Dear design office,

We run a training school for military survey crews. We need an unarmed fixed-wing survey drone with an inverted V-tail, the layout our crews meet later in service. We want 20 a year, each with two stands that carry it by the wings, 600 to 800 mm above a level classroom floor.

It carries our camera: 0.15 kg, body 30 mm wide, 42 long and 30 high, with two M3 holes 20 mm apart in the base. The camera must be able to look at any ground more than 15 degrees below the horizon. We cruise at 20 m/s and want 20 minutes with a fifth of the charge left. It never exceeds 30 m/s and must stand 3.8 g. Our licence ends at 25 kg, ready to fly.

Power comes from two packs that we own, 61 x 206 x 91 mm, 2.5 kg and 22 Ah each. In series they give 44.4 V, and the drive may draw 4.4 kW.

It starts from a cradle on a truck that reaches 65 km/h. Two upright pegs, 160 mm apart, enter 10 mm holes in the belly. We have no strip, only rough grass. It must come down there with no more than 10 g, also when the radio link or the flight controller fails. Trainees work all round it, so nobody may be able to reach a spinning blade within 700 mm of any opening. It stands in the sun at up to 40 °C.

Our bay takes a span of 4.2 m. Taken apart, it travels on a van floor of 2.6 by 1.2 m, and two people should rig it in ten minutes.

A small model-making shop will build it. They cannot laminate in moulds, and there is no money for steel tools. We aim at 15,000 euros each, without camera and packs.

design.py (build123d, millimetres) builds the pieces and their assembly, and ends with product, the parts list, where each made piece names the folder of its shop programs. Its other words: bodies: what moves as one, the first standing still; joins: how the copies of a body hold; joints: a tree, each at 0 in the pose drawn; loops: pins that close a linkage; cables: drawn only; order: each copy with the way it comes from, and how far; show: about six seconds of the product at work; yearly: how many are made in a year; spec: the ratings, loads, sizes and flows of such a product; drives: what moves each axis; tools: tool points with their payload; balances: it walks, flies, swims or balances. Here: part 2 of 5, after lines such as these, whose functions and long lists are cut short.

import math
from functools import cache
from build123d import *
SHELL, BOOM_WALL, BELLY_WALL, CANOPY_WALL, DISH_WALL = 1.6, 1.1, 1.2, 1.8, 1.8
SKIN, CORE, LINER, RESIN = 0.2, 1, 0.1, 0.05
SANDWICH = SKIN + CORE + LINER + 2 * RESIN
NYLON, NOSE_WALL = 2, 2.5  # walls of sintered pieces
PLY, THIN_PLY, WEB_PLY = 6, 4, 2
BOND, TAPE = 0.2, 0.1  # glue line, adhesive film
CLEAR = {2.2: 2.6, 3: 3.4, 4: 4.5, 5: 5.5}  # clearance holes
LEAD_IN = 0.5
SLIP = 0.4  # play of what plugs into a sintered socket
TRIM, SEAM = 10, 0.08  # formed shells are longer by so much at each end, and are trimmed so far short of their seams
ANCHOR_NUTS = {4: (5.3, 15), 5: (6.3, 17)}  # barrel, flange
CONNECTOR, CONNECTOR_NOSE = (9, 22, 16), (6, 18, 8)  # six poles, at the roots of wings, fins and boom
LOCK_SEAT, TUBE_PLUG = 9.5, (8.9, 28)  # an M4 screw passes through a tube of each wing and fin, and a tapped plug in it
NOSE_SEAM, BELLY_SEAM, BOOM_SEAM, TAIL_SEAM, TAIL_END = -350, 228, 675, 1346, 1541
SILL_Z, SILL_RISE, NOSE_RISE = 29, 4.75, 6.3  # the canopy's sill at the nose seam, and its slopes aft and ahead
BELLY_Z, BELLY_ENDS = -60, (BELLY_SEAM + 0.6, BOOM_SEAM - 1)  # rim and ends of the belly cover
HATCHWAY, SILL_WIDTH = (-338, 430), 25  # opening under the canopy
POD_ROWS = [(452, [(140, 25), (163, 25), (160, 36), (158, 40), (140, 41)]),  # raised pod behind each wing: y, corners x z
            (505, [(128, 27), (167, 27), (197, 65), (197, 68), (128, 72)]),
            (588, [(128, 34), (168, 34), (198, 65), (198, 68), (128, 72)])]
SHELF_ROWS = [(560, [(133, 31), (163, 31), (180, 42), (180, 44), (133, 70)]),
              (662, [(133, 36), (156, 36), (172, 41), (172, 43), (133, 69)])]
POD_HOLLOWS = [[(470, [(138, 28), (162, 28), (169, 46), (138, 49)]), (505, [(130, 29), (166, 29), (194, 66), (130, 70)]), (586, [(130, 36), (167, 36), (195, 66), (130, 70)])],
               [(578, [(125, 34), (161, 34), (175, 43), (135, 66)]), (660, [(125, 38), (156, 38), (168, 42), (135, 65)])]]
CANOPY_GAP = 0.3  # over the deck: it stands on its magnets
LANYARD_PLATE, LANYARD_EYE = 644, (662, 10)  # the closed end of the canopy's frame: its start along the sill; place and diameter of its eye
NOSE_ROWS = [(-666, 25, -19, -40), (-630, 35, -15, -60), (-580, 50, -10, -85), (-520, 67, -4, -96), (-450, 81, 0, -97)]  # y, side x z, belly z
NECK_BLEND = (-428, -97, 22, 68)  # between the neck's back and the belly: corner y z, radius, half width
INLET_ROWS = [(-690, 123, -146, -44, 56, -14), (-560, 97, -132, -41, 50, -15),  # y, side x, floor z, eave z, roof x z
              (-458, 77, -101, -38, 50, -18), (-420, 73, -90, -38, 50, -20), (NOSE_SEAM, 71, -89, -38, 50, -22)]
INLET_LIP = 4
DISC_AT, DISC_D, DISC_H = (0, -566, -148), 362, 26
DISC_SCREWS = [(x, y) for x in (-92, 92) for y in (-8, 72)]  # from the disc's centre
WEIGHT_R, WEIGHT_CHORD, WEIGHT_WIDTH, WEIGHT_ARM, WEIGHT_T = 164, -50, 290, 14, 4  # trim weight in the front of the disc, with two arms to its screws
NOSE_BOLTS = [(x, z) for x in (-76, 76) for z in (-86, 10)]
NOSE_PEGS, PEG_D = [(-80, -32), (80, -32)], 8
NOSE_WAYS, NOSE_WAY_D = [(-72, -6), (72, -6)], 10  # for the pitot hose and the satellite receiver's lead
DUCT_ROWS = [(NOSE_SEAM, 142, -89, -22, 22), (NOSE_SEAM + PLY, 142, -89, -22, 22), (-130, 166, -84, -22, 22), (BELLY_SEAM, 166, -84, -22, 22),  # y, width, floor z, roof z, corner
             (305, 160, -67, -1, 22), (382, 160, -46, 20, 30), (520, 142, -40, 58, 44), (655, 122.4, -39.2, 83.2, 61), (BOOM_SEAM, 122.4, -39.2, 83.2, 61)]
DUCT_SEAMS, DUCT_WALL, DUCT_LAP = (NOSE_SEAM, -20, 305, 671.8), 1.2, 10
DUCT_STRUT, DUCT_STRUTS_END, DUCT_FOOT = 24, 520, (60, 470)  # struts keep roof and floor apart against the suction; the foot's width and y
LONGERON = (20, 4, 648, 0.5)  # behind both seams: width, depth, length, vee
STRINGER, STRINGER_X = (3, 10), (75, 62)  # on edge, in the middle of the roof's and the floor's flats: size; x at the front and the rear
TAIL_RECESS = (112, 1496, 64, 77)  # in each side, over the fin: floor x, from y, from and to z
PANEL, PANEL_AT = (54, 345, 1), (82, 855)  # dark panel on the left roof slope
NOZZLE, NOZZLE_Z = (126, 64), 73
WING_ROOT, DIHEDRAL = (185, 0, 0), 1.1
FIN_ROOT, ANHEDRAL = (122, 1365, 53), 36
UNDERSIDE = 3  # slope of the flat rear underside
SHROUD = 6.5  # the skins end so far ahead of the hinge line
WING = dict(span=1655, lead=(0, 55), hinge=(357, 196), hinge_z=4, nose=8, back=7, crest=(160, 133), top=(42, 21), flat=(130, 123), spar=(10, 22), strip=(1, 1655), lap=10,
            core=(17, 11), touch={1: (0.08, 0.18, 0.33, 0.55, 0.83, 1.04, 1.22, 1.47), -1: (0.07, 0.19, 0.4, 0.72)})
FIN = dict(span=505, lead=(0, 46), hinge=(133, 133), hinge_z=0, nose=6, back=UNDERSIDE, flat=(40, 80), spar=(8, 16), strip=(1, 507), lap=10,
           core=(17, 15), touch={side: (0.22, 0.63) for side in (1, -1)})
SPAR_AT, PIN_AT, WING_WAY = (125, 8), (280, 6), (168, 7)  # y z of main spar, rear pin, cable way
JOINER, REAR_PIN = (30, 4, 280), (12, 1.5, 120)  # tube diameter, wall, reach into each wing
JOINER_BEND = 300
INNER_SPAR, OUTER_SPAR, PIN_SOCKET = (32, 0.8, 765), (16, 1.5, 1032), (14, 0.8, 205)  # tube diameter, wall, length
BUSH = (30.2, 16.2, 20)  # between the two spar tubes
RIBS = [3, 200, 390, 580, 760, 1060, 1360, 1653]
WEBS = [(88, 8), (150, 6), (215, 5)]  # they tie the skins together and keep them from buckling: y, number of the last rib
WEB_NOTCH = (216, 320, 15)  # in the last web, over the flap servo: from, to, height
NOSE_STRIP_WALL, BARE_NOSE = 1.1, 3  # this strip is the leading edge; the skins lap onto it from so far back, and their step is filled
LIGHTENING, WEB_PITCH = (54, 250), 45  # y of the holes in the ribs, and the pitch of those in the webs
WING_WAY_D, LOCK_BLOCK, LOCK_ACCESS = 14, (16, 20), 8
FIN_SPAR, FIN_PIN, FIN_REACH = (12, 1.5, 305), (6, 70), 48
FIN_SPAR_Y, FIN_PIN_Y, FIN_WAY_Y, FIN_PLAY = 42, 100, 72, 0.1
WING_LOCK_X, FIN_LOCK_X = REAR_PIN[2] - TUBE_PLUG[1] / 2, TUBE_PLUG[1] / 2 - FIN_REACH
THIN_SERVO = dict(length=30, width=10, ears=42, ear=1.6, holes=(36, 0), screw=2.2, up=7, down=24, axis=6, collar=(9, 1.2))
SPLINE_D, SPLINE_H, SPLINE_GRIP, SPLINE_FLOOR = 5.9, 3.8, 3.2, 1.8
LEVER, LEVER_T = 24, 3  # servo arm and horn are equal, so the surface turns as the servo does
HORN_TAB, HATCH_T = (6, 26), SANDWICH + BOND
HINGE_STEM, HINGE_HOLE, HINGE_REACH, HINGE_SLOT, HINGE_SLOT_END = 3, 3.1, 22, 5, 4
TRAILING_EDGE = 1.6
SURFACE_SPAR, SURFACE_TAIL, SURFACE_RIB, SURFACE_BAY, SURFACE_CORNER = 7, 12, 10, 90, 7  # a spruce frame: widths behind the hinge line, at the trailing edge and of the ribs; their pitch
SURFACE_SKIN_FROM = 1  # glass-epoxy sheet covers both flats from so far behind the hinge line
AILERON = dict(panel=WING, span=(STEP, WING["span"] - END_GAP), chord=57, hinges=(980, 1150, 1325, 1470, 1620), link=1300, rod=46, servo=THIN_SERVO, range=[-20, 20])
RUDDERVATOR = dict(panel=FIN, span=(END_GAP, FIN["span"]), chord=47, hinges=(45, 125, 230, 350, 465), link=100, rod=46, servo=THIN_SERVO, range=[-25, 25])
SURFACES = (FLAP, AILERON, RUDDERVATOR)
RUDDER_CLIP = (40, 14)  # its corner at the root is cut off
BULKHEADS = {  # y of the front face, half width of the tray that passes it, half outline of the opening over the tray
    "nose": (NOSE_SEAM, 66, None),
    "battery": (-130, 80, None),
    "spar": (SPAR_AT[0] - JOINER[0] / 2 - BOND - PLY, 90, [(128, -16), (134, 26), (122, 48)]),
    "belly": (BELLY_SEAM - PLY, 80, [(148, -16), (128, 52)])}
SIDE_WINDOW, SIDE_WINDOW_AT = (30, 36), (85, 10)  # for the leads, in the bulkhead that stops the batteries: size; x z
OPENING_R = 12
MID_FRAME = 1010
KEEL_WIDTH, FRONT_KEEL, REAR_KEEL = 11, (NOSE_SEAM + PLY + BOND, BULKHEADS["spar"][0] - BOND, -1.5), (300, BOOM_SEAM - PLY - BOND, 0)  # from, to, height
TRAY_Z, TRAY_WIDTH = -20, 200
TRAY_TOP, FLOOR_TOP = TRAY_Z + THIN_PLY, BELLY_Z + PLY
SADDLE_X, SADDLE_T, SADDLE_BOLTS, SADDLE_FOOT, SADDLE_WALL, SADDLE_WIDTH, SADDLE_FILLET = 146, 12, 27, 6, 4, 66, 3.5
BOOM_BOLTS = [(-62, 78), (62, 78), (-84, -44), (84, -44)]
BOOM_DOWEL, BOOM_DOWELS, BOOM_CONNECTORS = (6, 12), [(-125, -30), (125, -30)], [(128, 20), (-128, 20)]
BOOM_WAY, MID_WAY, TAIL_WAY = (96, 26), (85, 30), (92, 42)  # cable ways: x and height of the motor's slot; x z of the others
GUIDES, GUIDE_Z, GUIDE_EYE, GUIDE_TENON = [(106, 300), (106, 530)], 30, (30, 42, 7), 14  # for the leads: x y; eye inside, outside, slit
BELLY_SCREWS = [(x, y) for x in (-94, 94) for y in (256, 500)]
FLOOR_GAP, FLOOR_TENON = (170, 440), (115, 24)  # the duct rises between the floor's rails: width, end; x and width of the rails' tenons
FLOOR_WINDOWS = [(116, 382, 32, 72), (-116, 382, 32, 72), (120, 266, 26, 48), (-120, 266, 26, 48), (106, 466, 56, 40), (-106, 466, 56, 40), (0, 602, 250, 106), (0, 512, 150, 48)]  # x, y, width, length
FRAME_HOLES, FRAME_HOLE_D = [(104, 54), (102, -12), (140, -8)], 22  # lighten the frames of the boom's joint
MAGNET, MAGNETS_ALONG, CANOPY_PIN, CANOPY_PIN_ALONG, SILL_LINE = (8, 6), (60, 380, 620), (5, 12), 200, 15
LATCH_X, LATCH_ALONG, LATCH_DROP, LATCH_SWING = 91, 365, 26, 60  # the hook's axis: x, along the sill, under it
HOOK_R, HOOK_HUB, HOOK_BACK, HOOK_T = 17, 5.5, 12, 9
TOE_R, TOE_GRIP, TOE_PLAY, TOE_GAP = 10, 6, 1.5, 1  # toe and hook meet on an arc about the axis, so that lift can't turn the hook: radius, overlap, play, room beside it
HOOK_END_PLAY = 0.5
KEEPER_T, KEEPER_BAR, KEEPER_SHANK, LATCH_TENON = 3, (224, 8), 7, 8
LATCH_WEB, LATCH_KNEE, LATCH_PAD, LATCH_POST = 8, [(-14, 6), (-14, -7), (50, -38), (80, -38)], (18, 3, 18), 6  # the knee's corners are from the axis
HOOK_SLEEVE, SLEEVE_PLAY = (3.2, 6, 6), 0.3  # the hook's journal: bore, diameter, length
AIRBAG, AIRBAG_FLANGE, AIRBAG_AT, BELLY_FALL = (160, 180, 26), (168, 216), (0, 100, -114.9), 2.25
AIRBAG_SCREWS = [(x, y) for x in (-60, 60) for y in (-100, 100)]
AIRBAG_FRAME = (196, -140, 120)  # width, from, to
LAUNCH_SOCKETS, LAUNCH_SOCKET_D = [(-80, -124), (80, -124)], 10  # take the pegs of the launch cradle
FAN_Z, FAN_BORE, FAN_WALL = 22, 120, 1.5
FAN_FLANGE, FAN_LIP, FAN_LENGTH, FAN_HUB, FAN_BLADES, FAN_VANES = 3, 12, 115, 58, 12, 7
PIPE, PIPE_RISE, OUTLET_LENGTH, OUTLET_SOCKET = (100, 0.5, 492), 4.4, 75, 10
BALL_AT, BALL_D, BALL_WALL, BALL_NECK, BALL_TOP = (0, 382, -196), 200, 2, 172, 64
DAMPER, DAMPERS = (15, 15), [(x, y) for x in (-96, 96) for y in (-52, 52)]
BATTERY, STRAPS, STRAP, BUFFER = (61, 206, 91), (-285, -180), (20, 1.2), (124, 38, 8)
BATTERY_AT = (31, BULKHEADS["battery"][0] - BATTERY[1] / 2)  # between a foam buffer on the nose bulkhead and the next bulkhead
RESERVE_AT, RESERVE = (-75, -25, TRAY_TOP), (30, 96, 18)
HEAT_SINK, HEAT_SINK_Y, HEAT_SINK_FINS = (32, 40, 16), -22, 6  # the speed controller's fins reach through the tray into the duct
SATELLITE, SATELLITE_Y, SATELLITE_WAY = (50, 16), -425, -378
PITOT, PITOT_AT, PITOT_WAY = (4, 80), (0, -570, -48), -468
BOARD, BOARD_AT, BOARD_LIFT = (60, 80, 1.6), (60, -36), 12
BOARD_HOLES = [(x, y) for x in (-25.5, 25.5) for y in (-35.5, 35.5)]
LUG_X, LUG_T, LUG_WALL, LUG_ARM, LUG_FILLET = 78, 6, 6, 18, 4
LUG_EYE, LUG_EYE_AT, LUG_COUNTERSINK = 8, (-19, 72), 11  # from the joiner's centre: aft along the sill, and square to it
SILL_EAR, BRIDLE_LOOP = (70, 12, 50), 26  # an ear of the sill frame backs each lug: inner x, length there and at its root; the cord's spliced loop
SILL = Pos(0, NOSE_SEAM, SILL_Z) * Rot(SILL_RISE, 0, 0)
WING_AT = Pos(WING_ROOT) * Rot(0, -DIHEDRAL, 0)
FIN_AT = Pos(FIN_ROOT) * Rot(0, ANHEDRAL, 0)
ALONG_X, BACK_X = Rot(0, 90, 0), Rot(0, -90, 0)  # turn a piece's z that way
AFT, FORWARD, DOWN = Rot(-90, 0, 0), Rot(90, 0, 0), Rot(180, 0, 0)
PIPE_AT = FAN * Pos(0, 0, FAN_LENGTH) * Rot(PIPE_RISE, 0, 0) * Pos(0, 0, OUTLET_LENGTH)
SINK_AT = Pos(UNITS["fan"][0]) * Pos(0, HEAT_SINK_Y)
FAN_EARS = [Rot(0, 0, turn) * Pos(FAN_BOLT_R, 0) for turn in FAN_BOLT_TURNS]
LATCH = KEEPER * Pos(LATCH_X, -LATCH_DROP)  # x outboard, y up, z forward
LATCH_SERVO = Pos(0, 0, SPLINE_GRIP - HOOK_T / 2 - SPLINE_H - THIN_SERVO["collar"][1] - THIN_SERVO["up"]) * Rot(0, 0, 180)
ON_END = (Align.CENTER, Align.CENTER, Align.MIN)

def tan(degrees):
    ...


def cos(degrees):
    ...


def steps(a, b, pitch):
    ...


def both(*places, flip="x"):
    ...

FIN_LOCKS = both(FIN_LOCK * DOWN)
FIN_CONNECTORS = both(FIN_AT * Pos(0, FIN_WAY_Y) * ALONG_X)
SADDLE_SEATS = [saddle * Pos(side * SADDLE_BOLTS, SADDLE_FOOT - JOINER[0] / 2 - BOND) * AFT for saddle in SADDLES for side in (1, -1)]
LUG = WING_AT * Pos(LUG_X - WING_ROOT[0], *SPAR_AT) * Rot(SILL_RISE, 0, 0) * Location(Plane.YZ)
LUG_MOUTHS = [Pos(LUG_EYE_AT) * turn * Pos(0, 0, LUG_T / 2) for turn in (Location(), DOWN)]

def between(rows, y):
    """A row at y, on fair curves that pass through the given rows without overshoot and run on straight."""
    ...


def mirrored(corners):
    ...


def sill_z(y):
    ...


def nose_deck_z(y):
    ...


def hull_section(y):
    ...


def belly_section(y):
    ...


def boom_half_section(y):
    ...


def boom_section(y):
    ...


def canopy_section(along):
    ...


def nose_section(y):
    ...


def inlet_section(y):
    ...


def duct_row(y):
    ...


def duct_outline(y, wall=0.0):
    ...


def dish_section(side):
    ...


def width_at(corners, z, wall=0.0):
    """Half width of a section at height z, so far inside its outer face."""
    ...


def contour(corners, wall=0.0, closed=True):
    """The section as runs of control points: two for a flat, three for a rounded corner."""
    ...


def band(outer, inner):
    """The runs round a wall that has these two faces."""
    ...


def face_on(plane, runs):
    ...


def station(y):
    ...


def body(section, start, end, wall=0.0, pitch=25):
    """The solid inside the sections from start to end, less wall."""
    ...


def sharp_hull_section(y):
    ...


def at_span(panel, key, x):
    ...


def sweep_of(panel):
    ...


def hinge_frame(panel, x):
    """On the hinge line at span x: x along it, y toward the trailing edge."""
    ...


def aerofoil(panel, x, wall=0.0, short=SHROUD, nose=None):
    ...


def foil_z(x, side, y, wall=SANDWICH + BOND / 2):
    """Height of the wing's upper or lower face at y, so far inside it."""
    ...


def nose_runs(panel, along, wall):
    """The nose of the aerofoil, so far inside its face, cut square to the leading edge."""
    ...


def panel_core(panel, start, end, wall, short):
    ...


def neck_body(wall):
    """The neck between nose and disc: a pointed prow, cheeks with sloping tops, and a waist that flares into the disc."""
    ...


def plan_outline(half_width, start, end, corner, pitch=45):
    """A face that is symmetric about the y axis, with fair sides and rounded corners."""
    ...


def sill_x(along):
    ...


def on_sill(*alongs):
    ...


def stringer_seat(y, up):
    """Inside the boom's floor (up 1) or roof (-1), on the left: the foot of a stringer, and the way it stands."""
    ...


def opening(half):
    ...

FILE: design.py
def make_nose():
    wall, flange, tip = NOSE_WALL, 6, NOSE_ROWS[0][0]
    y, z, r, half_width = NECK_BLEND
    with BuildPart() as nose:
        add(neck_body(0))
        add(body(nose_section, tip, NOSE_SEAM, 0, 16))
        with BuildSketch(Plane.YZ):
            with Locations((y + r, z - r)):
                Rectangle(r + 14, r + 2, align=(Align.MAX, Align.MIN))
                Circle(r, mode=Mode.SUBTRACT)
        extrude(amount=half_width, both=True)
        add(neck_body(wall), mode=Mode.SUBTRACT)
        add(body(nose_section, tip + 20, NOSE_SEAM - flange, wall, 16), mode=Mode.SUBTRACT)
        with Locations(*[Pos(x, NOSE_SEAM, z) * FORWARD for x, z in NOSE_BOLTS], *[Pos(DISC_AT) * Pos(x, y) for x, y in DISC_SCREWS]):
            Cylinder(5.5, 11, align=ON_END)  # bosses for M4 inserts
            Cylinder(2.5, 9.5, align=ON_END, mode=Mode.SUBTRACT)
        add(body(inlet_section, INLET_ROWS[0][0], NOSE_SEAM + TRIM, -BOND / 2), mode=Mode.SUBTRACT)
        with Locations(*[Pos(x, NOSE_SEAM, z) * FORWARD for x, z in NOSE_WAYS]):
            Hole(NOSE_WAY_D / 2, flange + 1)
        with Locations(*[Pos(x, NOSE_SEAM, z) * AFT for x, z in NOSE_PEGS]):
            Cylinder(PEG_D / 2 - BOND, PLY - 1, align=ON_END)
        chamfer(nose.edges().group_by(Axis.Y)[-1], 0.8)
        with Locations((0, SATELLITE_WAY, nose_deck_z(SATELLITE_WAY))):
            Cylinder(7, 12, mode=Mode.SUBTRACT)
    return nose.part


def make_inlet_duct():
    front, rear, y = INLET_ROWS[0][0], NOSE_SEAM + TRIM, PITOT_AT[1] + PITOT[1] - 30
    roof = lambda y: between(INLET_ROWS, y)[-1]
    wall = lambda y: INLET_LIP + (NYLON - INLET_LIP) * (y - front) / (rear - front)
    with BuildPart() as envelope:
        add(neck_body(0))
        with Locations((0, NOSE_SEAM)):
            Box(400, NOSE_SEAM - INLET_ROWS[1][0], 400, align=(Align.CENTER, Align.MAX, Align.CENTER))
    with BuildPart() as duct:
        add(body(inlet_section, front, rear))
        loft([face_on(station(v), contour(inlet_section(v), wall(v))) for v in steps(front - 2, rear + 2, 25)], mode=Mode.SUBTRACT)
        add(envelope.part, mode=Mode.INTERSECT)
        with BuildSketch(Plane.YZ):  # pylon for the pitot tube
            Polygon((y, PITOT_AT[2]), (y + 20, PITOT_AT[2]), *[(v, roof(v) - NYLON / 2) for v in (y + 20, y - 10)], align=None)
        extrude(amount=1.5, both=True)
        with Locations(Pos(0, y, PITOT_AT[2]) * AFT):
            Cylinder(PITOT[0], 20, align=ON_END)
            Cylinder(PITOT[0] / 2 + 0.1, 50, mode=Mode.SUBTRACT)
        with Locations((0, PITOT_WAY, roof(PITOT_WAY))):  # its hose is sealed in this hole
            Hole(PITOT[0] / 2 + 0.25, 5)
    return duct.part


def duct_body(start, end, wall, *then):
    """The solid inside the air duct from start to end, less wall, and on through further pairs of y and wall."""
    stations = [(y, wall) for y in (start, *(row[0] for row in DUCT_ROWS if start < row[0] < end), end)]
    with BuildPart() as solid:
        loft([station(y) * duct_outline(y, inward) for y, inward in (*stations, *then)], ruled=True)
    return solid.part


def make_duct(number):
    """One of the three lengths of the air duct. Each has a spigot for the next, and the last a socket for the fan's lip"""
    start, end = DUCT_SEAMS[number - 1:number + 1]
    spigot, socket = DUCT_WALL + BOND / 2, FAN_BORE / 2 + FAN_WALL + SLIP / 2
    with BuildPart() as passage:
        if number < 3:
            add(duct_body(start, end - DUCT_LAP, DUCT_WALL, *[(y, spigot + DUCT_WALL) for y in (end - 2, end, end + DUCT_LAP)]))
        else:
            add(duct_body(start, end, DUCT_WALL))
        with Locations(*[(0, y) for y in steps(start + DUCT_STRUT + 2, min(end, DUCT_STRUTS_END) - DUCT_STRUT - 2, 2 * DUCT_STRUT)]):
            Box(DUCT_WALL, DUCT_STRUT, 200, mode=Mode.SUBTRACT)
    with BuildPart() as duct:
        add(duct_body(start, end, 0))
        if number < 3:
            add(duct_body(end, end + DUCT_LAP, spigot))
        else:
            add(duct_body(start, start + DUCT_LAP, -DUCT_WALL, (start + 2 * DUCT_LAP, DUCT_WALL / 2)))
            with Locations((0, DUCT_FOOT[1], FLOOR_TOP + BOND / 2)):
                Box(DUCT_FOOT[0], PLY, 20, align=ON_END)
            with Locations(Pos(0, end, FAN_Z) * FORWARD):
                Cylinder(socket + NYLON, FAN_LIP + 3, align=ON_END)
                Cylinder(socket, FAN_LIP, align=ON_END, mode=Mode.SUBTRACT)
                Cone(socket + 1, socket, 1, align=ON_END, mode=Mode.SUBTRACT)
        if number == 1:
            with Locations(SINK_AT * Pos(0, 0, -THIN_PLY - BOND / 2) * DOWN):  # a collar up to the tray, round the heat sink
                Box(HEAT_SINK[0] + 8, HEAT_SINK[1] + 8, 5, align=ON_END)
                Box(HEAT_SINK[0] + 2, HEAT_SINK[1] + 2, 5, align=ON_END, mode=Mode.SUBTRACT)
        add(passage.part, mode=Mode.SUBTRACT)
    return duct.part


def make_dish(side, hole):
    """The upper (side 1) or lower (-1) half of the disc under the nose."""
    wall = face_on(Plane.XY, band(contour(dish_section(side), 0, False), contour(dish_section(side), DISH_WALL, False)))
    with BuildPart() as dish:
        with BuildSketch(Plane.XZ):
            add(wall)
            split(bisect_by=Plane.YZ)
        revolve(axis=Axis.Z)
        with Locations(*DISC_SCREWS):
            Hole(hole / 2)
    return dish.part


def make_disc_ring():
    """Backs the seam between the dishes"""
    r = DISC_D / 2 - DISH_WALL - 0.5
    with BuildPart() as ring:
        Cylinder(r, THIN_PLY)
        Hole(r - KEEL_WIDTH)
    return ring.part


def make_balance_weight():
    x, y = DISC_SCREWS[-1]
    with BuildPart() as weight:
        with BuildSketch() as plate:
            with Locations((0, WEIGHT_CHORD)):
                Rectangle(WEIGHT_WIDTH, WEIGHT_R, align=(Align.CENTER, Align.MAX))
            with Locations((x, y + WEIGHT_ARM / 2), (-x, y + WEIGHT_ARM / 2)):
                Rectangle(WEIGHT_ARM, 2 * WEIGHT_R, align=(Align.CENTER, Align.MAX))
            Circle(WEIGHT_R, mode=Mode.INTERSECT)
            fillet(plate.vertices(), 5)
            with Locations(*DISC_SCREWS):
                Circle(CLEAR[4] / 2, mode=Mode.SUBTRACT)
        extrude(amount=WEIGHT_T)
    return weight.part


@cache
def make_side_pod():
    with BuildPart() as pod:
        for rows in (POD_ROWS, SHELF_ROWS, *POD_HOLLOWS):
            for y, corners in rows:
                with BuildSketch(station(y)):
                    Polygon(*corners, align=None)
            loft(ruled=True, mode=Mode.SUBTRACT if rows in POD_HOLLOWS else Mode.ADD)
        add(body(sharp_hull_section, NOSE_SEAM, BOOM_SEAM, -BOND), mode=Mode.SUBTRACT)
    return pod.part


def make_top_panel():
    with BuildPart() as panel:
        with BuildSketch():
            RectangleRounded(*PANEL[:2], 1)
        extrude(amount=PANEL[2])
    return panel.part


def make_tail_block():
    """The end of the fuselage: spigot for the boom, nozzle, stubs and sockets for the fins."""
    wall, spigot, bore = 1.2, 14, PIPE[0] - 2 * PIPE[1]
    outside, stub = body(boom_section, TAIL_SEAM, TAIL_END, 0, 50), panel_core(FIN, -22, -BOND, 0, SHROUD)
    exit_plane = Plane((0, TAIL_END, NOZZLE_Z), (1, 0, 0), (0, 1, 0))
    floor, front, low, high = TAIL_RECESS
    recesses, recess = [(side * (floor + 10), TAIL_END, (low + high) / 2) for side in (1, -1)], (20, 2 * (TAIL_END - front), high - low)
    with BuildPart() as sockets:
        for place in both(FIN_AT, flip="z"):
            for y, d in ((FIN_SPAR_Y, FIN_SPAR[0]), (FIN_PIN_Y, FIN_PIN[0])):
                with Locations(place * Pos(0, y) * BACK_X):
                    Cylinder(d / 2 + 3, FIN_REACH + 8, align=ON_END)
        with Locations(*FIN_LOCKS):
            Cylinder(5, 80, align=ON_END)
        with Locations(*FIN_CONNECTORS):
            Box(CONNECTOR[0] + 4, CONNECTOR[1] + 4, 2 * CONNECTOR[2] - 2)
        with Locations(*[(0, FIN_ROOT[1] + y, 70) for y in (FIN_SPAR_Y, FIN_PIN_Y)]):
            Box(260, 1.6, 140)  # webs tie the two fins together
        with Locations(*recesses):
            Box(*[size + 2 * wall for size in recess])
        add(body(boom_section, TAIL_SEAM, TAIL_END - wall / 2, wall / 2, 50), mode=Mode.INTERSECT)
    with BuildPart() as block:
        add(outside)
        add([place * stub for place in both(FIN_AT, flip="z")])
        add(body(boom_section, TAIL_SEAM - spigot, TAIL_SEAM + 1, BOOM_WALL + BOND / 2))
        add(body(boom_section, TAIL_SEAM + 4, TAIL_END - NYLON, wall, 50), mode=Mode.SUBTRACT)
        add(body(boom_section, TAIL_SEAM - spigot - 1, TAIL_SEAM + 5, BOOM_WALL + 2 * wall), mode=Mode.SUBTRACT)
        add(sockets.part)
        for grow, mode in ((wall, Mode.ADD), (0, Mode.SUBTRACT)):
            with BuildSketch(Plane(PIPE_AT).offset(PIPE[2] + 3)):
                RectangleRounded(bore + 2 * grow, bore + 2 * grow, bore / 2 + grow - 0.5)
            with BuildSketch(exit_plane):
                RectangleRounded(NOZZLE[0] + 2 * grow, NOZZLE[1] + 2 * grow, NOZZLE[1] / 2 + grow - 4)
            loft(ruled=True, mode=mode)
        with Locations(PIPE_AT * Pos(0, 0, PIPE[2] - 10)):
            Cylinder(PIPE[0] / 2 + BOND + wall, 14, align=ON_END)
            Cylinder(PIPE[0] / 2 + BOND / 2, 10 + BOND, align=ON_END, mode=Mode.SUBTRACT)
            Cylinder(bore / 2 - 0.5, 14, align=ON_END, mode=Mode.SUBTRACT)
        with Locations(*recesses):
            Box(*recess, mode=Mode.SUBTRACT)
        with Locations(*both(*[Pos(TAIL_WAY[0], FIN_ROOT[1] + y, TAIL_WAY[1]) * AFT for y in (FIN_SPAR_Y, FIN_PIN_Y)])):
            Cylinder(9, 4, mode=Mode.SUBTRACT)
        with Locations(*FIN_CONNECTORS):
            Box(CONNECTOR[0] + BOND, CONNECTOR[1] + BOND, 2 * CONNECTOR[2] + 2, mode=Mode.SUBTRACT)
        for place in both(FIN_AT, flip="z"):
            for y, d in ((FIN_SPAR_Y, FIN_SPAR[0]), (FIN_PIN_Y, FIN_PIN[0])):
                with Locations(place * Pos(0, y) * BACK_X):
                    Cylinder((d + FIN_PLAY) / 2, FIN_REACH + 5, align=ON_END, mode=Mode.SUBTRACT)
                    Cone(d / 2 + 1, d / 2, 1, align=ON_END, mode=Mode.SUBTRACT)
        with Locations(*FIN_LOCKS):
            Cylinder(CLEAR[4] / 2, 2 * LOCK_SEAT + 1, mode=Mode.SUBTRACT)
            with Locations((0, 0, LOCK_SEAT)):
                Cylinder(3.75, 70, align=ON_END, mode=Mode.SUBTRACT)
    return block.part



def frame_face(section, y, thickness, wall):
    """The outline, laid flat, that fits inside the skin on both faces of a frame."""
    front, rear = section(y), section(y + thickness)
    middle = (max(c[1] for c in front) + min(c[1] for c in front)) / 2
    corners = [(min(a[0], b[0], key=abs), min(a[1], b[1], key=lambda z: abs(z - middle)), a[2] + 2) for a, b in zip(front, rear)]
    return face_on(Plane.XY, contour(corners, wall + BOND / 2))


def make_bulkhead(name):
    """Slides along the tray up to a shoulder, and carries the air duct under it."""
    y, tray, half = BULKHEADS[name]
    outline, duct, (width, _, roof, corner) = frame_face(hull_section, y, PLY, SHELL), duct_outline(y, -BOND / 2), duct_row(y)
    with BuildPart() as bulkhead:
        with BuildSketch():
            add(outline)
            add(duct, mode=Mode.SUBTRACT)
            with Locations((0, roof)):
                Rectangle(width - corner, 8, mode=Mode.SUBTRACT)
            with Locations((0, TRAY_Z + THIN_PLY / 2)):
                Rectangle(2 * tray + BOND, THIN_PLY + BOND, mode=Mode.SUBTRACT)
            if half:
                add(opening(half), mode=Mode.SUBTRACT)
            if name == "nose":
                for spots, d in ((NOSE_BOLTS, CLEAR[4]), (NOSE_PEGS, PEG_D), (NOSE_WAYS, NOSE_WAY_D)):
                    with Locations(*spots):
                        Circle(d / 2, mode=Mode.SUBTRACT)
            else:
                with Locations((0, sill_z(y) - SHELL - THIN_PLY - BOND)):  # the sill frame lies on its top
                    Rectangle(400, 50, align=(Align.CENTER, Align.MIN), mode=Mode.SUBTRACT)
            if name == "battery":
                with Locations(*[(side * (keel_x(y, FRONT_KEEL[2]) - KEEL_WIDTH - BOND + 20), FRONT_KEEL[2]) for side in (1, -1)]):
                    Rectangle(40, PLY + BOND, mode=Mode.SUBTRACT)
                with Locations(SIDE_WINDOW_AT, *mirrored([SIDE_WINDOW_AT])):
                    RectangleRounded(*SIDE_WINDOW, 6, mode=Mode.SUBTRACT)
            if name == "spar":
                with Locations(*[(p.position.X, p.position.Z) for p in SADDLE_SEATS]):
                    Circle(CLEAR[4] / 2, mode=Mode.SUBTRACT)
                with Locations((0, AIRBAG_AT[2])):  # it stands on the airbag's frame
                    Rectangle(AIRBAG_FRAME[0] + BOND, 2 * (SHELL + PLY), mode=Mode.SUBTRACT)
                    Rectangle(AIRBAG[0] + 1, 2 * AIRBAG[2] + 1, mode=Mode.SUBTRACT)
            if name == "belly":
                add(floor_mortises(), mode=Mode.SUBTRACT)
        extrude(amount=PLY)
    return bulkhead.part


def floor_mortises():
    with BuildSketch() as mortises:
        with Locations(*[(side * FLOOR_TENON[0], BELLY_Z + PLY / 2) for side in (1, -1)]):
            Rectangle(FLOOR_TENON[1] + BOND, PLY + BOND)
    return mortises.sketch


def boom_joint_holes(bolt, dowel):
    with BuildSketch() as holes:
        with Locations((0, FAN_Z)):  # the motor's leads pass here, also as the fan is drawn out
            SlotCenterToCenter(2 * BOOM_WAY[0], BOOM_WAY[1])
        with Locations(*BOOM_CONNECTORS):
            Rectangle(CONNECTOR[0] + BOND, CONNECTOR[1] + BOND)
        for spots, d in ((BOOM_BOLTS, bolt), (BOOM_DOWELS, dowel), (FRAME_HOLES + mirrored(FRAME_HOLES), FRAME_HOLE_D)):
            with Locations(*spots):
                Circle(d / 2)
    return holes.sketch


def make_rear_bulkhead():
    outline, fan = frame_face(hull_section, BOOM_SEAM - PLY, PLY, SHELL), Pos(0, FAN_Z) * fan_flange(10, 16)
    with BuildPart() as bulkhead:
        with BuildSketch():
            add(outline)
            add(fan, mode=Mode.SUBTRACT)
            add(boom_joint_holes(CLEAR[5], BOOM_DOWEL[0] + 0.3), mode=Mode.SUBTRACT)
            add(floor_mortises(), mode=Mode.SUBTRACT)
            with Locations((0, BELLY_Z)):
                Rectangle(400, 100, align=(Align.CENTER, Align.MAX), mode=Mode.SUBTRACT)
        extrude(amount=PLY)
    return bulkhead.part


def make_fan_frame():
    outline = frame_face(boom_section, BOOM_SEAM, PLY, BOOM_WALL)
    with BuildPart() as frame:
        with BuildSketch():
            add(outline)
            with Locations((0, FAN_Z)):
                Circle(FAN_BORE / 2 + FAN_WALL + 0.25, mode=Mode.SUBTRACT)
                with Locations(*FAN_EARS):
                    Circle(ANCHOR_NUTS[4][0] / 2 + 0.1, mode=Mode.SUBTRACT)
            add(boom_joint_holes(ANCHOR_NUTS[5][0] + BOND, BOOM_DOWEL[0] + 0.1), mode=Mode.SUBTRACT)
        extrude(amount=PLY)
    return frame.part


def make_boom_frame():
    outline, pipe = frame_face(boom_section, MID_FRAME, THIN_PLY, BOOM_WALL), PIPE_AT.position
    seams = boom_half_section(MID_FRAME + THIN_PLY)[0], boom_half_section(MID_FRAME)[-1]
    seats = [stringer_seat(MID_FRAME + THIN_PLY / 2, up) for up in (1, -1)]
    with BuildPart() as frame:
        with BuildSketch():
            add(outline)
            with Locations((0, pipe.Z + (MID_FRAME + THIN_PLY / 2 - pipe.Y) * tan(PIPE_RISE))):
                SlotCenterToCenter(0.5, PIPE[0] + BOND, rotation=90, mode=Mode.SUBTRACT)
            with Locations(MID_WAY, *mirrored([MID_WAY])):
                Circle(28, mode=Mode.SUBTRACT)
            with Locations(*[seam[:2] for seam in seams]):
                Rectangle(LONGERON[0] + BOND, 2 * (BOOM_WALL + BOND + LONGERON[1]), mode=Mode.SUBTRACT)
            with Locations(*[Location((side * foot.X, foot.Z), -side * math.degrees(math.atan2(inward.X, inward.Z))) for foot, inward in seats for side in (1, -1)]):
                Rectangle(STRINGER[0] + SLIP, 2 * (STRINGER[1] + 2 * SLIP), mode=Mode.SUBTRACT)
        extrude(amount=THIN_PLY)
    return frame.part


def keel_x(y, z):
    return min(width_at(hull_section(y), z + side * PLY / 2, SHELL + BOND / 2) for side in (1, -1))


def make_keel_strip(start, end, z):
    outer = [(keel_x(y, z), y) for y in steps(start, end, 25)]
    inner = [(x - KEEL_WIDTH, y) for x, y in outer]
    with BuildPart() as strip:
        with BuildSketch():
            with BuildLine():
                Spline(*outer)
                Spline(*inner)
                Line(outer[0], inner[0])
                Line(outer[-1], inner[-1])
            make_face()
        extrude(amount=PLY / 2, both=True)
    return strip.part


def make_sill_frame():
    end = (HATCHWAY[1] - NOSE_SEAM) / cos(SILL_RISE)
    ear = (SILL.inverse() * LUG).position.Y + (LUG_ARM + BOND) / 2
    (tip_x, tip, root), root_x = SILL_EAR, sill_x(ear) - SILL_LINE
    with BuildPart() as frame:
        extrude(plan_outline(lambda a: sill_x(a) - 4.5, PLY + 1, end + 40, 4), THIN_PLY, dir=(0, 0, 1))
        extrude(plan_outline(lambda a: sill_x(a) - SILL_WIDTH, -TRIM, end, 10), THIN_PLY, dir=(0, 0, 1), mode=Mode.SUBTRACT)
        with BuildSketch():
            Polygon((tip_x, ear), (root_x, ear), (root_x, ear + root), (tip_x, ear + tip), align=None)
            mirror(about=Plane.YZ)
        extrude(amount=THIN_PLY, dir=(0, 0, 1))
        fillet(frame.edges().group_by(Axis.Z)[1].filter_by_position(Axis.Y, ear - BOND, ear + root), THIN_PLY / 2)
        with Locations(*on_sill(*MAGNETS_ALONG)):
            Hole(MAGNET[0] / 2 + 0.1)
        with Locations(*on_sill(CANOPY_PIN_ALONG)):
            Hole(CANOPY_PIN[0] / 2 + 0.2)
        with Locations(*[(x, along - (HOOK_T + LATCH_WEB) / 2 - HOOK_END_PLAY) for x, along in on_sill(LATCH_ALONG)]):
            Box(LATCH_TENON + BOND, LATCH_WEB + BOND, 3 * THIN_PLY, mode=Mode.SUBTRACT)
    return frame.part


def make_canopy_frame():
    """ABS, which grows with the acrylic in the sun, so that the canopy stays straight."""
    inside = lambda a: width_at(canopy_section(a), THIN_PLY, CANOPY_WALL + BOND)
    with BuildPart() as frame:
        extrude(plan_outline(inside, 2, MAGNETS_ALONG[-1] + 120, 4), THIN_PLY, dir=(0, 0, 1))
        extrude(plan_outline(lambda a: sill_x(a) - SILL_WIDTH, HATCHWAY[0] - NOSE_SEAM, LANYARD_PLATE, 10, 30), THIN_PLY, dir=(0, 0, 1), mode=Mode.SUBTRACT)
        with Locations((0, LANYARD_EYE[0])):
            Hole(LANYARD_EYE[1] / 2)
        with Locations(*on_sill(*MAGNETS_ALONG)):
            Hole(MAGNET[0] / 2 + 0.1)
        with Locations(*on_sill(CANOPY_PIN_ALONG)):
            Hole(CANOPY_PIN[0] / 2 + 0.05)
        with Locations(*on_sill(LATCH_ALONG)):
            Box(LATCH_TENON + BOND, KEEPER_T + BOND, 3 * THIN_PLY, mode=Mode.SUBTRACT)
    return frame.part

def make_canopy_keeper():
    """A bar that lies on both rails of the canopy's frame; its two toes hang through the hatchway. y is up from the sill."""
    seat, sole, heel = CANOPY_GAP + THIN_PLY, HOOK_HUB + TOE_GAP, -TOE_GRIP / 2 - TOE_GAP
    with BuildPart() as keeper:
        with BuildSketch() as outline:
            with Locations((LATCH_X, -LATCH_DROP)):
                Circle(TOE_R)
                with Locations((TOE_GRIP / 2, sole)):
                    Rectangle(2 * TOE_R, TOE_R, align=(Align.MAX, Align.MIN), mode=Mode.INTERSECT)
                with Locations((heel, sole)):
                    Rectangle(KEEPER_SHANK, LATCH_DROP + seat - sole, align=(Align.MAX, Align.MIN))
            with Locations((on_sill(LATCH_ALONG)[0][0], seat)):
                Rectangle(LATCH_TENON, 2 * (THIN_PLY - BOND))
            mirror(about=Plane.YZ)
            with Locations((0, seat)):
                Rectangle(*KEEPER_BAR, align=(Align.CENTER, Align.MIN))
            fillet(outline.vertices().filter_by(lambda v: abs(v.Y - seat) > 0.01 or abs(v.X) < LATCH_X), TOE_GAP)
        extrude(amount=KEEPER_T / 2, both=True)
    return keeper.part


@cache
def make_latch_hook():
    """Sits on its servo's spline, and opens outboard."""
    tip, throat, tangent = -TOE_GRIP / 2, TOE_GRIP / 2 + TOE_GAP, HOOK_HUB * cos(45)
    with BuildSketch() as mouth:
        Circle(TOE_R + TOE_PLAY)
        with Locations((throat, 0)):
            Rectangle(2 * HOOK_R, HOOK_R, align=(Align.MAX, Align.MIN), mode=Mode.INTERSECT)
    with BuildPart() as hook:
        with BuildSketch() as outline:
            Polygon((tip, 0), (tangent, -tangent), (HOOK_BACK, HOOK_BACK - 2 * tangent), (HOOK_BACK, 2 * HOOK_R), (tip, 2 * HOOK_R), align=None)
            Circle(HOOK_R, mode=Mode.INTERSECT)
            add(mouth.sketch, mode=Mode.SUBTRACT)
            Circle(HOOK_HUB)
            fillet(outline.vertices().filter_by(lambda v: v.Y > 1), TOE_GAP)
        extrude(amount=HOOK_T / 2, both=True)
        Hole(CLEAR[3] / 2)
        add(LATCH_SERVO * spline_socket(), mode=Mode.SUBTRACT)
    return hook.part


@cache
def make_latch_frame():
    """A knee between sill, shell and keel strip. The hook's sleeve runs in it, and the servo stands on its two posts."""
    back, face, top = LATCH.inverse(), HOOK_T / 2 + HOOK_END_PLAY, LATCH_DROP - SHELL - THIN_PLY - BOND
    under_sill, inside = (on_sill(LATCH_ALONG)[0][0] - LATCH_X, top), back * body(hull_section, NOSE_SEAM, BOOM_SEAM, SHELL + BOND / 2)
    posts = [LATCH_SERVO * Pos(*p, THIN_SERVO["ear"]) for p in ear_holes(THIN_SERVO)]
    with BuildPart() as frame:
        with BuildSketch(Plane.XY.offset(face)):
            Polygon(*LATCH_KNEE, (LATCH_KNEE[-1][0], top), (under_sill[0] - LATCH_PAD[0] / 2, top), align=None)
        extrude(amount=LATCH_WEB)
        add(inside, mode=Mode.INTERSECT)
        split(bisect_by=Plane(back * Pos(0, 0, FRONT_KEEL[2] + (PLY + BOND) / 2)), keep=Keep.TOP)
        with Locations((*under_sill, face + LATCH_WEB)):
            Box(*LATCH_PAD, align=(Align.CENTER, Align.MAX, Align.MAX))
            Box(LATCH_TENON, THIN_PLY - BOND, LATCH_WEB, align=(Align.CENTER, Align.MIN, Align.MAX))
        chamfer(frame.edges().group_by(Axis.Y)[-1], LEAD_IN)
        with Locations(*posts):
            Cylinder(LATCH_POST / 2, face - posts[0].position.Z, align=ON_END)
        add(LATCH_SERVO * servo_cutout(), mode=Mode.SUBTRACT)
        with Locations(Pos(0, 0, face) * DOWN):
            CounterSinkHole((HOOK_SLEEVE[1] + SLEEVE_PLAY) / 2, (HOOK_SLEEVE[1] + SLEEVE_PLAY) / 2 + LEAD_IN, counter_sink_angle=90)
    return frame.part


def make_tray():
    """Widest in the middle, with a shoulder for each bulkhead."""
    nose, battery, spar, belly = BULKHEADS.values()
    shoulders = [NOSE_SEAM + BOND, nose[0] + PLY, battery[0] + PLY, spar[0], belly[0], BELLY_SEAM]
    half = [(x, y) for k, x in enumerate((nose[1], battery[1], TRAY_WIDTH / 2, spar[1], belly[1])) for y in shoulders[k:k + 2]]
    with BuildPart() as tray:
        with BuildSketch():
            Polygon(*half, *mirrored(half), align=None)
            with Locations(*[(side * (BATTERY_AT[0] + BATTERY[0] / 2 + STRAP[1] / 2), y) for side in (1, -1) for y in STRAPS]):
                SlotOverall(STRAP[0] + 6, THIN_PLY, rotation=90, mode=Mode.SUBTRACT)
            with Locations(*[(RESERVE_AT[0] + side * (RESERVE[0] + STRAP[1]) / 2, RESERVE_AT[1]) for side in (1, -1)]):
                SlotOverall(STRAP[0] + 6, THIN_PLY, rotation=90, mode=Mode.SUBTRACT)
            with Locations(BATTERY_AT, *mirrored([BATTERY_AT])):
                SlotOverall(120, 30, rotation=90, mode=Mode.SUBTRACT)
            with Locations(*[(BOARD_AT[0] + x, BOARD_AT[1] + y) for x, y in BOARD_HOLES]):
                Circle(CLEAR[3] / 2, mode=Mode.SUBTRACT)
            with Locations((SINK_AT.position.X, SINK_AT.position.Y)):
                RectangleRounded(HEAT_SINK[0] + 2, HEAT_SINK[1] + 2, 1, mode=Mode.SUBTRACT)
        extrude(amount=THIN_PLY)
    return tray.part


def make_airbag_frame():
    width, front, rear = AIRBAG_FRAME
    with BuildPart() as frame:
        with BuildSketch():
            with Locations((0, (front + rear) / 2)):
                RectangleRounded(width, rear - front, 4)
            RectangleRounded(AIRBAG[0] + 1, AIRBAG[1] + 1, OPENING_R, mode=Mode.SUBTRACT)
            with Locations(*AIRBAG_SCREWS):
                Circle(ANCHOR_NUTS[4][0] / 2 + 0.1, mode=Mode.SUBTRACT)
            with Locations(*LAUNCH_SOCKETS):
                Circle(LAUNCH_SOCKET_D / 2, mode=Mode.SUBTRACT)
        extrude(amount=PLY)
    return frame.part


def make_floor():
    inside = lambda y: width_at(hull_section(y), BELLY_Z, SHELL + BOND / 2)
    front, rear = BELLY_SEAM, BOOM_SEAM - PLY
    with BuildPart() as floor:
        extrude(plan_outline(inside, front, rear, 2), PLY, dir=(0, 0, 1))
        with Locations(*[(side * FLOOR_TENON[0], y) for side in (1, -1) for y in (front, rear)]):
            Box(FLOOR_TENON[1], 2 * (PLY - BOND), PLY, align=ON_END)
        with BuildSketch():
            with Locations((0, front)):
                RectangleRounded(FLOOR_GAP[0], 2 * (FLOOR_GAP[1] - front), OPENING_R)
            with Locations(*BELLY_SCREWS):
                Circle(ANCHOR_NUTS[4][0] / 2 + 0.1)
            with Locations(*[(x, BALL_AT[1] + y) for x, y in DAMPERS]):
                Circle(CLEAR[4] / 2)
            with Locations(*[(side * x, y + THIN_PLY / 2) for x, y in GUIDES for side in (1, -1)]):
                Rectangle(GUIDE_TENON + BOND, THIN_PLY + 1.5 * BOND)
            for x, y, wide, long in FLOOR_WINDOWS:
                with Locations((x, y)):
                    RectangleRounded(wide, long, OPENING_R)
        extrude(amount=PLY, mode=Mode.SUBTRACT)
    return floor.part


def make_cable_guide():
    """An open eye, tenoned into the floor, to which the leads are laced."""
    inside, outside, slit = GUIDE_EYE
    with BuildPart() as guide:
        with BuildSketch():
            Circle(outside / 2)
            Rectangle(GUIDE_TENON + 8, GUIDE_Z - FLOOR_TOP, align=(Align.CENTER, Align.MAX))
            Rectangle(GUIDE_TENON, GUIDE_Z - BELLY_Z, align=(Align.CENTER, Align.MAX))
            Circle(inside / 2, mode=Mode.SUBTRACT)
            Rectangle(slit, outside, align=(Align.CENTER, Align.MIN), mode=Mode.SUBTRACT)
        extrude(amount=THIN_PLY)
    return guide.part


def make_belly_frame():
    inside = lambda y: width_at(belly_section(y), BELLY_Z - THIN_PLY, BELLY_WALL + BOND)
    front, rear = BELLY_SCREWS[0][1], BELLY_SCREWS[1][1]
    with BuildPart() as frame:
        extrude(plan_outline(inside, front - 18, rear + 18, 4), THIN_PLY, dir=(0, 0, 1))
        extrude(plan_outline(lambda y: inside(y) - 16, front + 16, rear - 16, OPENING_R), THIN_PLY, dir=(0, 0, 1), mode=Mode.SUBTRACT)
        with Locations((0, front)):
            Box(FLOOR_GAP[0], 60, 20, mode=Mode.SUBTRACT)
        with Locations(*BELLY_SCREWS):
            Hole(CLEAR[4] / 2)
    return frame.part


def make_ball_ring():
    with BuildPart() as ring:
        Cylinder(BALL_NECK / 2 + 10, PLY, align=ON_END)
        Hole(BALL_NECK / 2 + BOND / 2)
    return ring.part


def make_joiner(d, wall, reach, at, *locks):
    """A tube through the fuselage, bent in the middle to the wings' dihedral."""
    end = (WING_AT * Pos(reach, 0, at[1])).position
    with BuildPart() as joiner:
        with BuildLine() as path:
            FilletPolyline((-end.X, 0, end.Z), (0, 0, end.Z - end.X * tan(DIHEDRAL)), end, radius=JOINER_BEND)
        with BuildSketch(Plane(end, z_dir=Plane(WING_AT).x_dir)):
            Circle(d / 2)
            Circle(d / 2 - wall, mode=Mode.SUBTRACT)
        sweep(path=path.line)
        for lock in locks:
            with Locations(Pos(0, -at[0]) * lock):
                Hole(CLEAR[4] / 2, d)
    return joiner.part


def make_saddle():
    """Holds the joiner on the spar bulkhead; y points aft from the tube's centre."""
    r, foot = JOINER[0] / 2 + BOND / 2, -JOINER[0] / 2 - BOND
    with BuildPart() as saddle:
        with BuildSketch() as outline:
            Circle(r + SADDLE_WALL)
            Rectangle(2 * (r + SADDLE_WALL), -foot, align=(Align.CENTER, Align.MAX))
            with Locations((0, foot)):
                Rectangle(SADDLE_WIDTH, SADDLE_FOOT, align=(Align.CENTER, Align.MIN))
                Rectangle(SADDLE_WIDTH, 20, align=(Align.CENTER, Align.MAX), mode=Mode.SUBTRACT)
            fillet(outline.vertices().filter_by(lambda v: abs(abs(v.X) - r - SADDLE_WALL) < 0.01 and v.Y < -1), SADDLE_FILLET)
            Circle(r, mode=Mode.SUBTRACT)
            Rectangle(2 * r, 20, align=(Align.CENTER, Align.MAX), mode=Mode.SUBTRACT)
        extrude(amount=SADDLE_T / 2, both=True)
        with Locations(*[Pos(side * SADDLE_BOLTS, foot) * AFT for side in (1, -1)]):
            Hole(CLEAR[4] / 2)
    return saddle.part


def make_bridle_lug():
    """A ring round the joiner, and an arm whose eye reaches forward over the spar bulkhead; x points aft from the tube's centre."""
    bore, head = JOINER[0] / 2 + BOND, LUG_EYE / 2 + LUG_WALL
    with BuildPart() as lug:
        with BuildSketch() as outline:
            Circle(bore + LUG_WALL)
            Rectangle(LUG_ARM, LUG_EYE_AT[1], align=(Align.CENTER, Align.MIN))
            with Locations(((LUG_EYE_AT[0] + LUG_ARM / 2 - head) / 2, LUG_EYE_AT[1])):
                SlotOverall(LUG_ARM / 2 - LUG_EYE_AT[0] + head, 2 * head)
            fillet(outline.vertices().filter_by(lambda v: abs(abs(v.X) - LUG_ARM / 2) < 0.01 and v.Y < LUG_EYE_AT[1] - 1), LUG_FILLET)
            Circle(bore, mode=Mode.SUBTRACT)
        extrude(amount=LUG_T / 2, both=True)
        with Locations(*LUG_MOUTHS):
            CounterSinkHole(LUG_EYE / 2, LUG_COUNTERSINK / 2, counter_sink_angle=90)
    return lug.part


# ======== Wings and fins

def make_tube(d, wall, length, *cross_holes):
    with BuildPart() as tube:
        Cylinder(d / 2, length, align=ON_END)
        Hole(d / 2 - wall)
        for z in cross_holes:
            with Locations(Pos(0, 0, z) * ALONG_X):
                Hole(CLEAR[4] / 2, d)
    return tube.part


def make_tube_plug():
    d, length = TUBE_PLUG
    with BuildPart() as plug:
        Cylinder(d / 2, length)
        chamfer(plug.edges().filter_by(GeomType.CIRCLE).sort_by(Axis.Z)[-1], LEAD_IN)
        with Locations(ALONG_X):
            Hole(2, d)  # M4
    return plug.part


def make_lock_block():
    """Between the rear socket tube and the lower skin: the seat of the wing's lock screw."""
    length, width = LOCK_BLOCK
    under = [(y, foil_z(WING_LOCK_X, -1, PIN_AT[0] + y) - PIN_AT[1]) for y in (-width / 2, width / 2)]
    with BuildPart() as block:
        with BuildSketch(Plane.YZ):
            Polygon(*under, (width / 2, -1), (-width / 2, -1), align=None)
            Circle((PIN_SOCKET[0] + BOND) / 2, mode=Mode.SUBTRACT)
        extrude(amount=length / 2, both=True)
        Hole(CLEAR[4] / 2)
        with Locations(DOWN * Pos(0, 0, LOCK_SEAT)):
            Cylinder(LOCK_ACCESS / 2, 10, align=ON_END, mode=Mode.SUBTRACT)
    return block.part


def make_spar_bush():
    with BuildPart() as bush:
        Cylinder(BUSH[0] / 2, BUSH[2], align=ON_END)
        Hole(BUSH[1] / 2)
        chamfer(bush.edges().filter_by(GeomType.CIRCLE).group_by(Axis.Z)[-1], LEAD_IN)
    return bush.part


def rib_thickness(number):
    return PLY if number == 1 else THIN_PLY


def half_height(x, y):
    return round((foil_z(x, 1, y) + foil_z(x, -1, y)) / 2)


def lightening(x, y):
    return round(0.55 * (foil_z(x, 1, y) - foil_z(x, -1, y)))


def make_rib(number):
    thickness = rib_thickness(number)
    x = RIBS[number - 1] + thickness / 2
    lead, hinge = at_span(WING, "lead", x), at_span(WING, "hinge", x)
    outline = face_on(Plane.XY, aerofoil(WING, x, SANDWICH + BOND, WING["spar"][1] + BOND))
    holes = [(SPAR_AT, (INNER_SPAR if x < INNER_SPAR[2] else OUTER_SPAR)[0] + BOND)]
    holes += [(WING_WAY, WING_WAY_D)] * (PLY < x < AILERON["link"]) + [(PIN_AT, PIN_SOCKET[0] + BOND)] * (x < PIN_SOCKET[2])
    holes += [((y, half_height(x, y)), lightening(x, y)) for y in LIGHTENING if lead + 34 < y < hinge - 60]
    with BuildPart() as rib:
        with BuildSketch():
            add(outline)
            for centre, d in holes:
                with Locations(centre):
                    Circle(d / 2, mode=Mode.SUBTRACT)
            with Locations(*[(y, half_height(x, y)) for y, last in WEBS if number <= last]):
                Rectangle(WEB_PLY + BOND, 40, align=(Align.CENTER, Align.MIN), mode=Mode.SUBTRACT)
            if number == 1:
                with Locations(WING_WAY):
                    Rectangle(CONNECTOR[1] + BOND, CONNECTOR[0] + BOND, mode=Mode.SUBTRACT)
            elif number < len(RIBS):
                with Locations((lead, 0)):
                    Rectangle(2 * WING["lap"] + 1, 60, mode=Mode.SUBTRACT)
        extrude(amount=thickness / 2, both=True)
    return rib.part


def make_web(number):
    """Half-lapped into the ribs from above: its slots set their places and their angle."""
    y, last = WEBS[number - 1]
    stations = steps(0, RIBS[last - 1] + THIN_PLY / 2, 100)
    top, under = ([(x, foil_z(x, side, y - WEB_PLY / 2 * (1 if y < SPAR_AT[0] else -1))) for x in stations] for side in (1, -1))
    with BuildPart() as web:
        with BuildSketch():
            with BuildLine():
                Spline(*top)
                Spline(*under)
                Line(top[0], under[0])
                Line(top[-1], under[-1])
            make_face()
            for k, x in enumerate(RIBS[:last], 1):
                with Locations((x, half_height(x + rib_thickness(k) / 2, y))):
                    Rectangle(rib_thickness(k) + BOND, 40, align=(Align.CENTER, Align.MAX), mode=Mode.SUBTRACT)
            if number < len(WEBS):
                for x in (x for a, b in zip(RIBS, RIBS[1:last]) for x in steps(a + WEB_PITCH, b - WEB_PITCH, WEB_PITCH)):
                    with Locations((x, half_height(x, y))):
                        Circle(lightening(x, y) / 2, mode=Mode.SUBTRACT)
            else:
                with Locations((sum(WEB_NOTCH[:2]) / 2, WEB_NOTCH[2])):
                    RectangleRounded(WEB_NOTCH[1] - WEB_NOTCH[0], 50, 6, align=(Align.CENTER, Align.MAX), mode=Mode.SUBTRACT)
        extrude(amount=WEB_PLY / 2, both=True)
    return web.part


def make_nose_strip(panel):
    """x runs along the leading edge."""
    outer = SKIN + BOND / 2
    with BuildPart() as strip:
        loft([face_on(Plane.YZ.offset(x), band(nose_runs(panel, x, outer), nose_runs(panel, x, outer + NOSE_STRIP_WALL))) for x in steps(*panel["strip"], 120)])
    return strip.part


def end_planes(panel, span):
    """The planes at the two ends of a span, facing each other, in the frame of the hinge line."""
    back = hinge_frame(panel, 0).inverse()
    return [Plane(back * Pos(x, 0) * way) for x, way in zip(span, (ALONG_X, BACK_X))]


def rear_spar_section(panel):
    height = lambda ahead, slope: panel["nose"] + ahead * tan(slope) / cos(sweep_of(panel)) - SANDWICH - BOND
    near, far = panel["spar"]
    return [(-far, -height(far, UNDERSIDE)), (-near, -height(near, UNDERSIDE)), (-near, height(near, panel["back"])), (-far, height(far, panel["back"]))]


def hinges_on(panel):
    return [x for surface in SURFACES if surface["panel"] is panel for x in surface["hinges"]]


def make_rear_spar(panel):
    with BuildPart() as spar:
        with BuildSketch(Plane.YZ.offset(-20)):
            Polygon(*rear_spar_section(panel), align=None)
        extrude(amount=panel["span"] + 60)
        for plane in end_planes(panel, (0, panel["span"])):
            split(bisect_by=plane, keep=Keep.TOP)
        with Locations(*[Pos(x, 0) * AFT for x in hinges_on(panel)]):
            Hole(HINGE_HOLE / 2, 30)
    return spar.part


def flat_start(surface):
    """Where the upper flat leaves the round nose: y z."""
    r, edge = surface["panel"]["nose"], Vector(surface["chord"], TRAILING_EDGE / 2)
    touch = math.atan2(edge.Y, edge.X) + math.acos(r / edge.length)
    return r * math.cos(touch), r * math.sin(touch)


def surface_section(surface):
    """A round nose about the hinge line, and two flats to the trailing edge."""
    r, edge, (y, z) = surface["panel"]["nose"], Vector(surface["chord"], TRAILING_EDGE / 2), flat_start(surface)
    with BuildSketch() as section:
        with BuildLine():
            ThreePointArc((y, z), (-r, 0), (y, -z))
            Polyline((y, -z), (edge.X, -edge.Y), edge, (y, z))
        make_face()
    return section.sketch


def surface_slots(surface):
    """The slots in its nose for the hinges, and in its underside for the horn"""
    with BuildSketch() as hinges:
        with Locations(*[(x, HINGE_SLOT_END - 10) for x in surface["hinges"]]):
            SlotOverall(20, HINGE_SLOT, rotation=90)
    with BuildSketch() as horn:
        with Locations((surface["link"] - LEVER_T / 2, sum(HORN_TAB) / 2)):
            SlotCenterToCenter(HORN_TAB[1] - HORN_TAB[0], LEVER_T + BOND, rotation=90)
    return hinges.sketch, horn.sketch


def surface_ends(surface, y):
    """x of its two ends, so far behind the hinge line."""
    sweep = sweep_of(surface["panel"])
    return [x / cos(sweep) - y * tan(sweep) for x in surface["span"]]


def surface_bays(surface):
    """The windows of its frame. A rib stays at each end, each hinge and the horn"""
    front, rear = SURFACE_SPAR, surface["chord"] - SURFACE_TAIL
    first = surface_ends(surface, front)[0] + SURFACE_RIB / 2 + RUDDER_CLIP[0] * (surface is RUDDERVATOR)
    ribs = sorted([first, *surface["hinges"], surface["link"] - LEVER_T / 2, surface_ends(surface, rear)[1] - SURFACE_RIB / 2])
    with BuildSketch() as bays:
        for row in (steps(a, b, SURFACE_BAY) for a, b in zip(ribs, ribs[1:]) if b - a > 3 * SURFACE_RIB):
            with Locations(*[((a + b) / 2, (front + rear) / 2) for a, b in zip(row, row[1:])]):
                RectangleRounded(row[1] - row[0] - SURFACE_RIB, rear - front, SURFACE_CORNER)
    return bays.sketch


def clipped_corner(surface):
    return [(0, surface["chord"] - RUDDER_CLIP[1]), (RUDDER_CLIP[0], surface["chord"]), (0, surface["chord"])]


def make_surface(surface):
    (hinges, horn), bays = surface_slots(surface), surface_bays(surface)
    with BuildPart() as blade:
        extrude(Plane.YZ.offset(surface["span"][0] - 30) * surface_section(surface), surface["span"][1] - surface["span"][0] + 70, dir=(1, 0, 0))
        for plane in end_planes(surface["panel"], surface["span"]):
            split(bisect_by=plane, keep=Keep.TOP)
        with BuildSketch():
            add(hinges)
            add(bays)
            if surface is RUDDERVATOR:
                Polygon(*clipped_corner(surface), align=None)
        extrude(amount=20, both=True, mode=Mode.SUBTRACT)
        extrude(horn, -20, mode=Mode.SUBTRACT)
        with Locations(*[Pos(x, 0) * AFT for x in surface["hinges"]]):
            Cylinder(HINGE_HOLE / 2, HINGE_REACH + 1, align=ON_END, mode=Mode.SUBTRACT)
    return blade.part


def make_surface_skin(surface, side):
    """Covers the upper (side 1) or lower (-1) flat of a control surface."""
    hinges, horn = surface_slots(surface)
    front, rear = ([(x, y) for x in surface_ends(surface, y)] for y in (SURFACE_SKIN_FROM, surface["chord"]))
    with BuildPart() as sheet:
        with BuildSketch():
            Polygon(*front, *rear[::-1], align=None)
            add(hinges, mode=Mode.SUBTRACT)
            if side < 0:
                add(horn, mode=Mode.SUBTRACT)
            if surface is RUDDERVATOR:
                Polygon(*clipped_corner(surface), align=None, mode=Mode.SUBTRACT)
        extrude(amount=SKIN / 2, both=True)
    return sheet.part


def make_horn():
    with BuildPart() as horn:
        with BuildSketch():
            with BuildLine():
                Polyline((-4, -LEVER + 3), (HORN_TAB[0], -9), (HORN_TAB[0], -BOND / 2), (HORN_TAB[1], -BOND / 2), (HORN_TAB[1], -8), (3, -LEVER - 4))
                ThreePointArc((3, -LEVER - 4), (-3, -LEVER - 4), (-4, -LEVER + 3))
            make_face()
        extrude(amount=LEVER_T / 2, both=True)
        with Locations((0, -LEVER)):
            Hole(1.5)  # M3
    return horn.part


def servo_mid(servo):
    return servo["axis"] - servo["length"] / 2


def spline_top(servo):
    return servo["up"] + servo["collar"][1] + SPLINE_H


def ear_holes(servo):
    along, across = servo["holes"]
    return [(servo_mid(servo) + a * along / 2, b) for a in (-1, 1) for b in sorted({-across / 2, across / 2})]


def link_frame(surface):
    return hinge_frame(surface["panel"], 0) * Pos(surface["link"], 0)


def bay_frame(surface):
    """On the servo's axis in the plane of its arm, one pushrod ahead of the hinge, level with the flat underside."""
    panel = surface["panel"]
    slope = math.atan(tan(UNDERSIDE) / cos(sweep_of(panel)))
    rise = seat_depth(surface["servo"]) - (panel["nose"] - SANDWICH - BOND) * math.cos(slope)
    return link_frame(surface) * Rot(math.degrees(slope), 0, 0) * Pos(0, -math.sqrt(surface["rod"] ** 2 - rise ** 2), rise)


def seat_depth(servo):
    return servo["width"] / 2 + BOND


def servo_in_bay(servo):
    return Location(Plane.YZ.offset(-SPLINE_FLOOR - spline_top(servo)))


def hatch_plan(servo):
    """Centre, length and width of a servo's hatch, and the places of its screws."""
    inboard, outboard, mid = servo_in_bay(servo).position.X - servo["down"] - 12, 14, servo_mid(servo)
    return ((inboard + outboard) / 2, mid), outboard - inboard, servo["ears"] + 6, [(x, mid + y) for x in (inboard + 4.5, outboard - 4.5) for y in (-11, 11)]
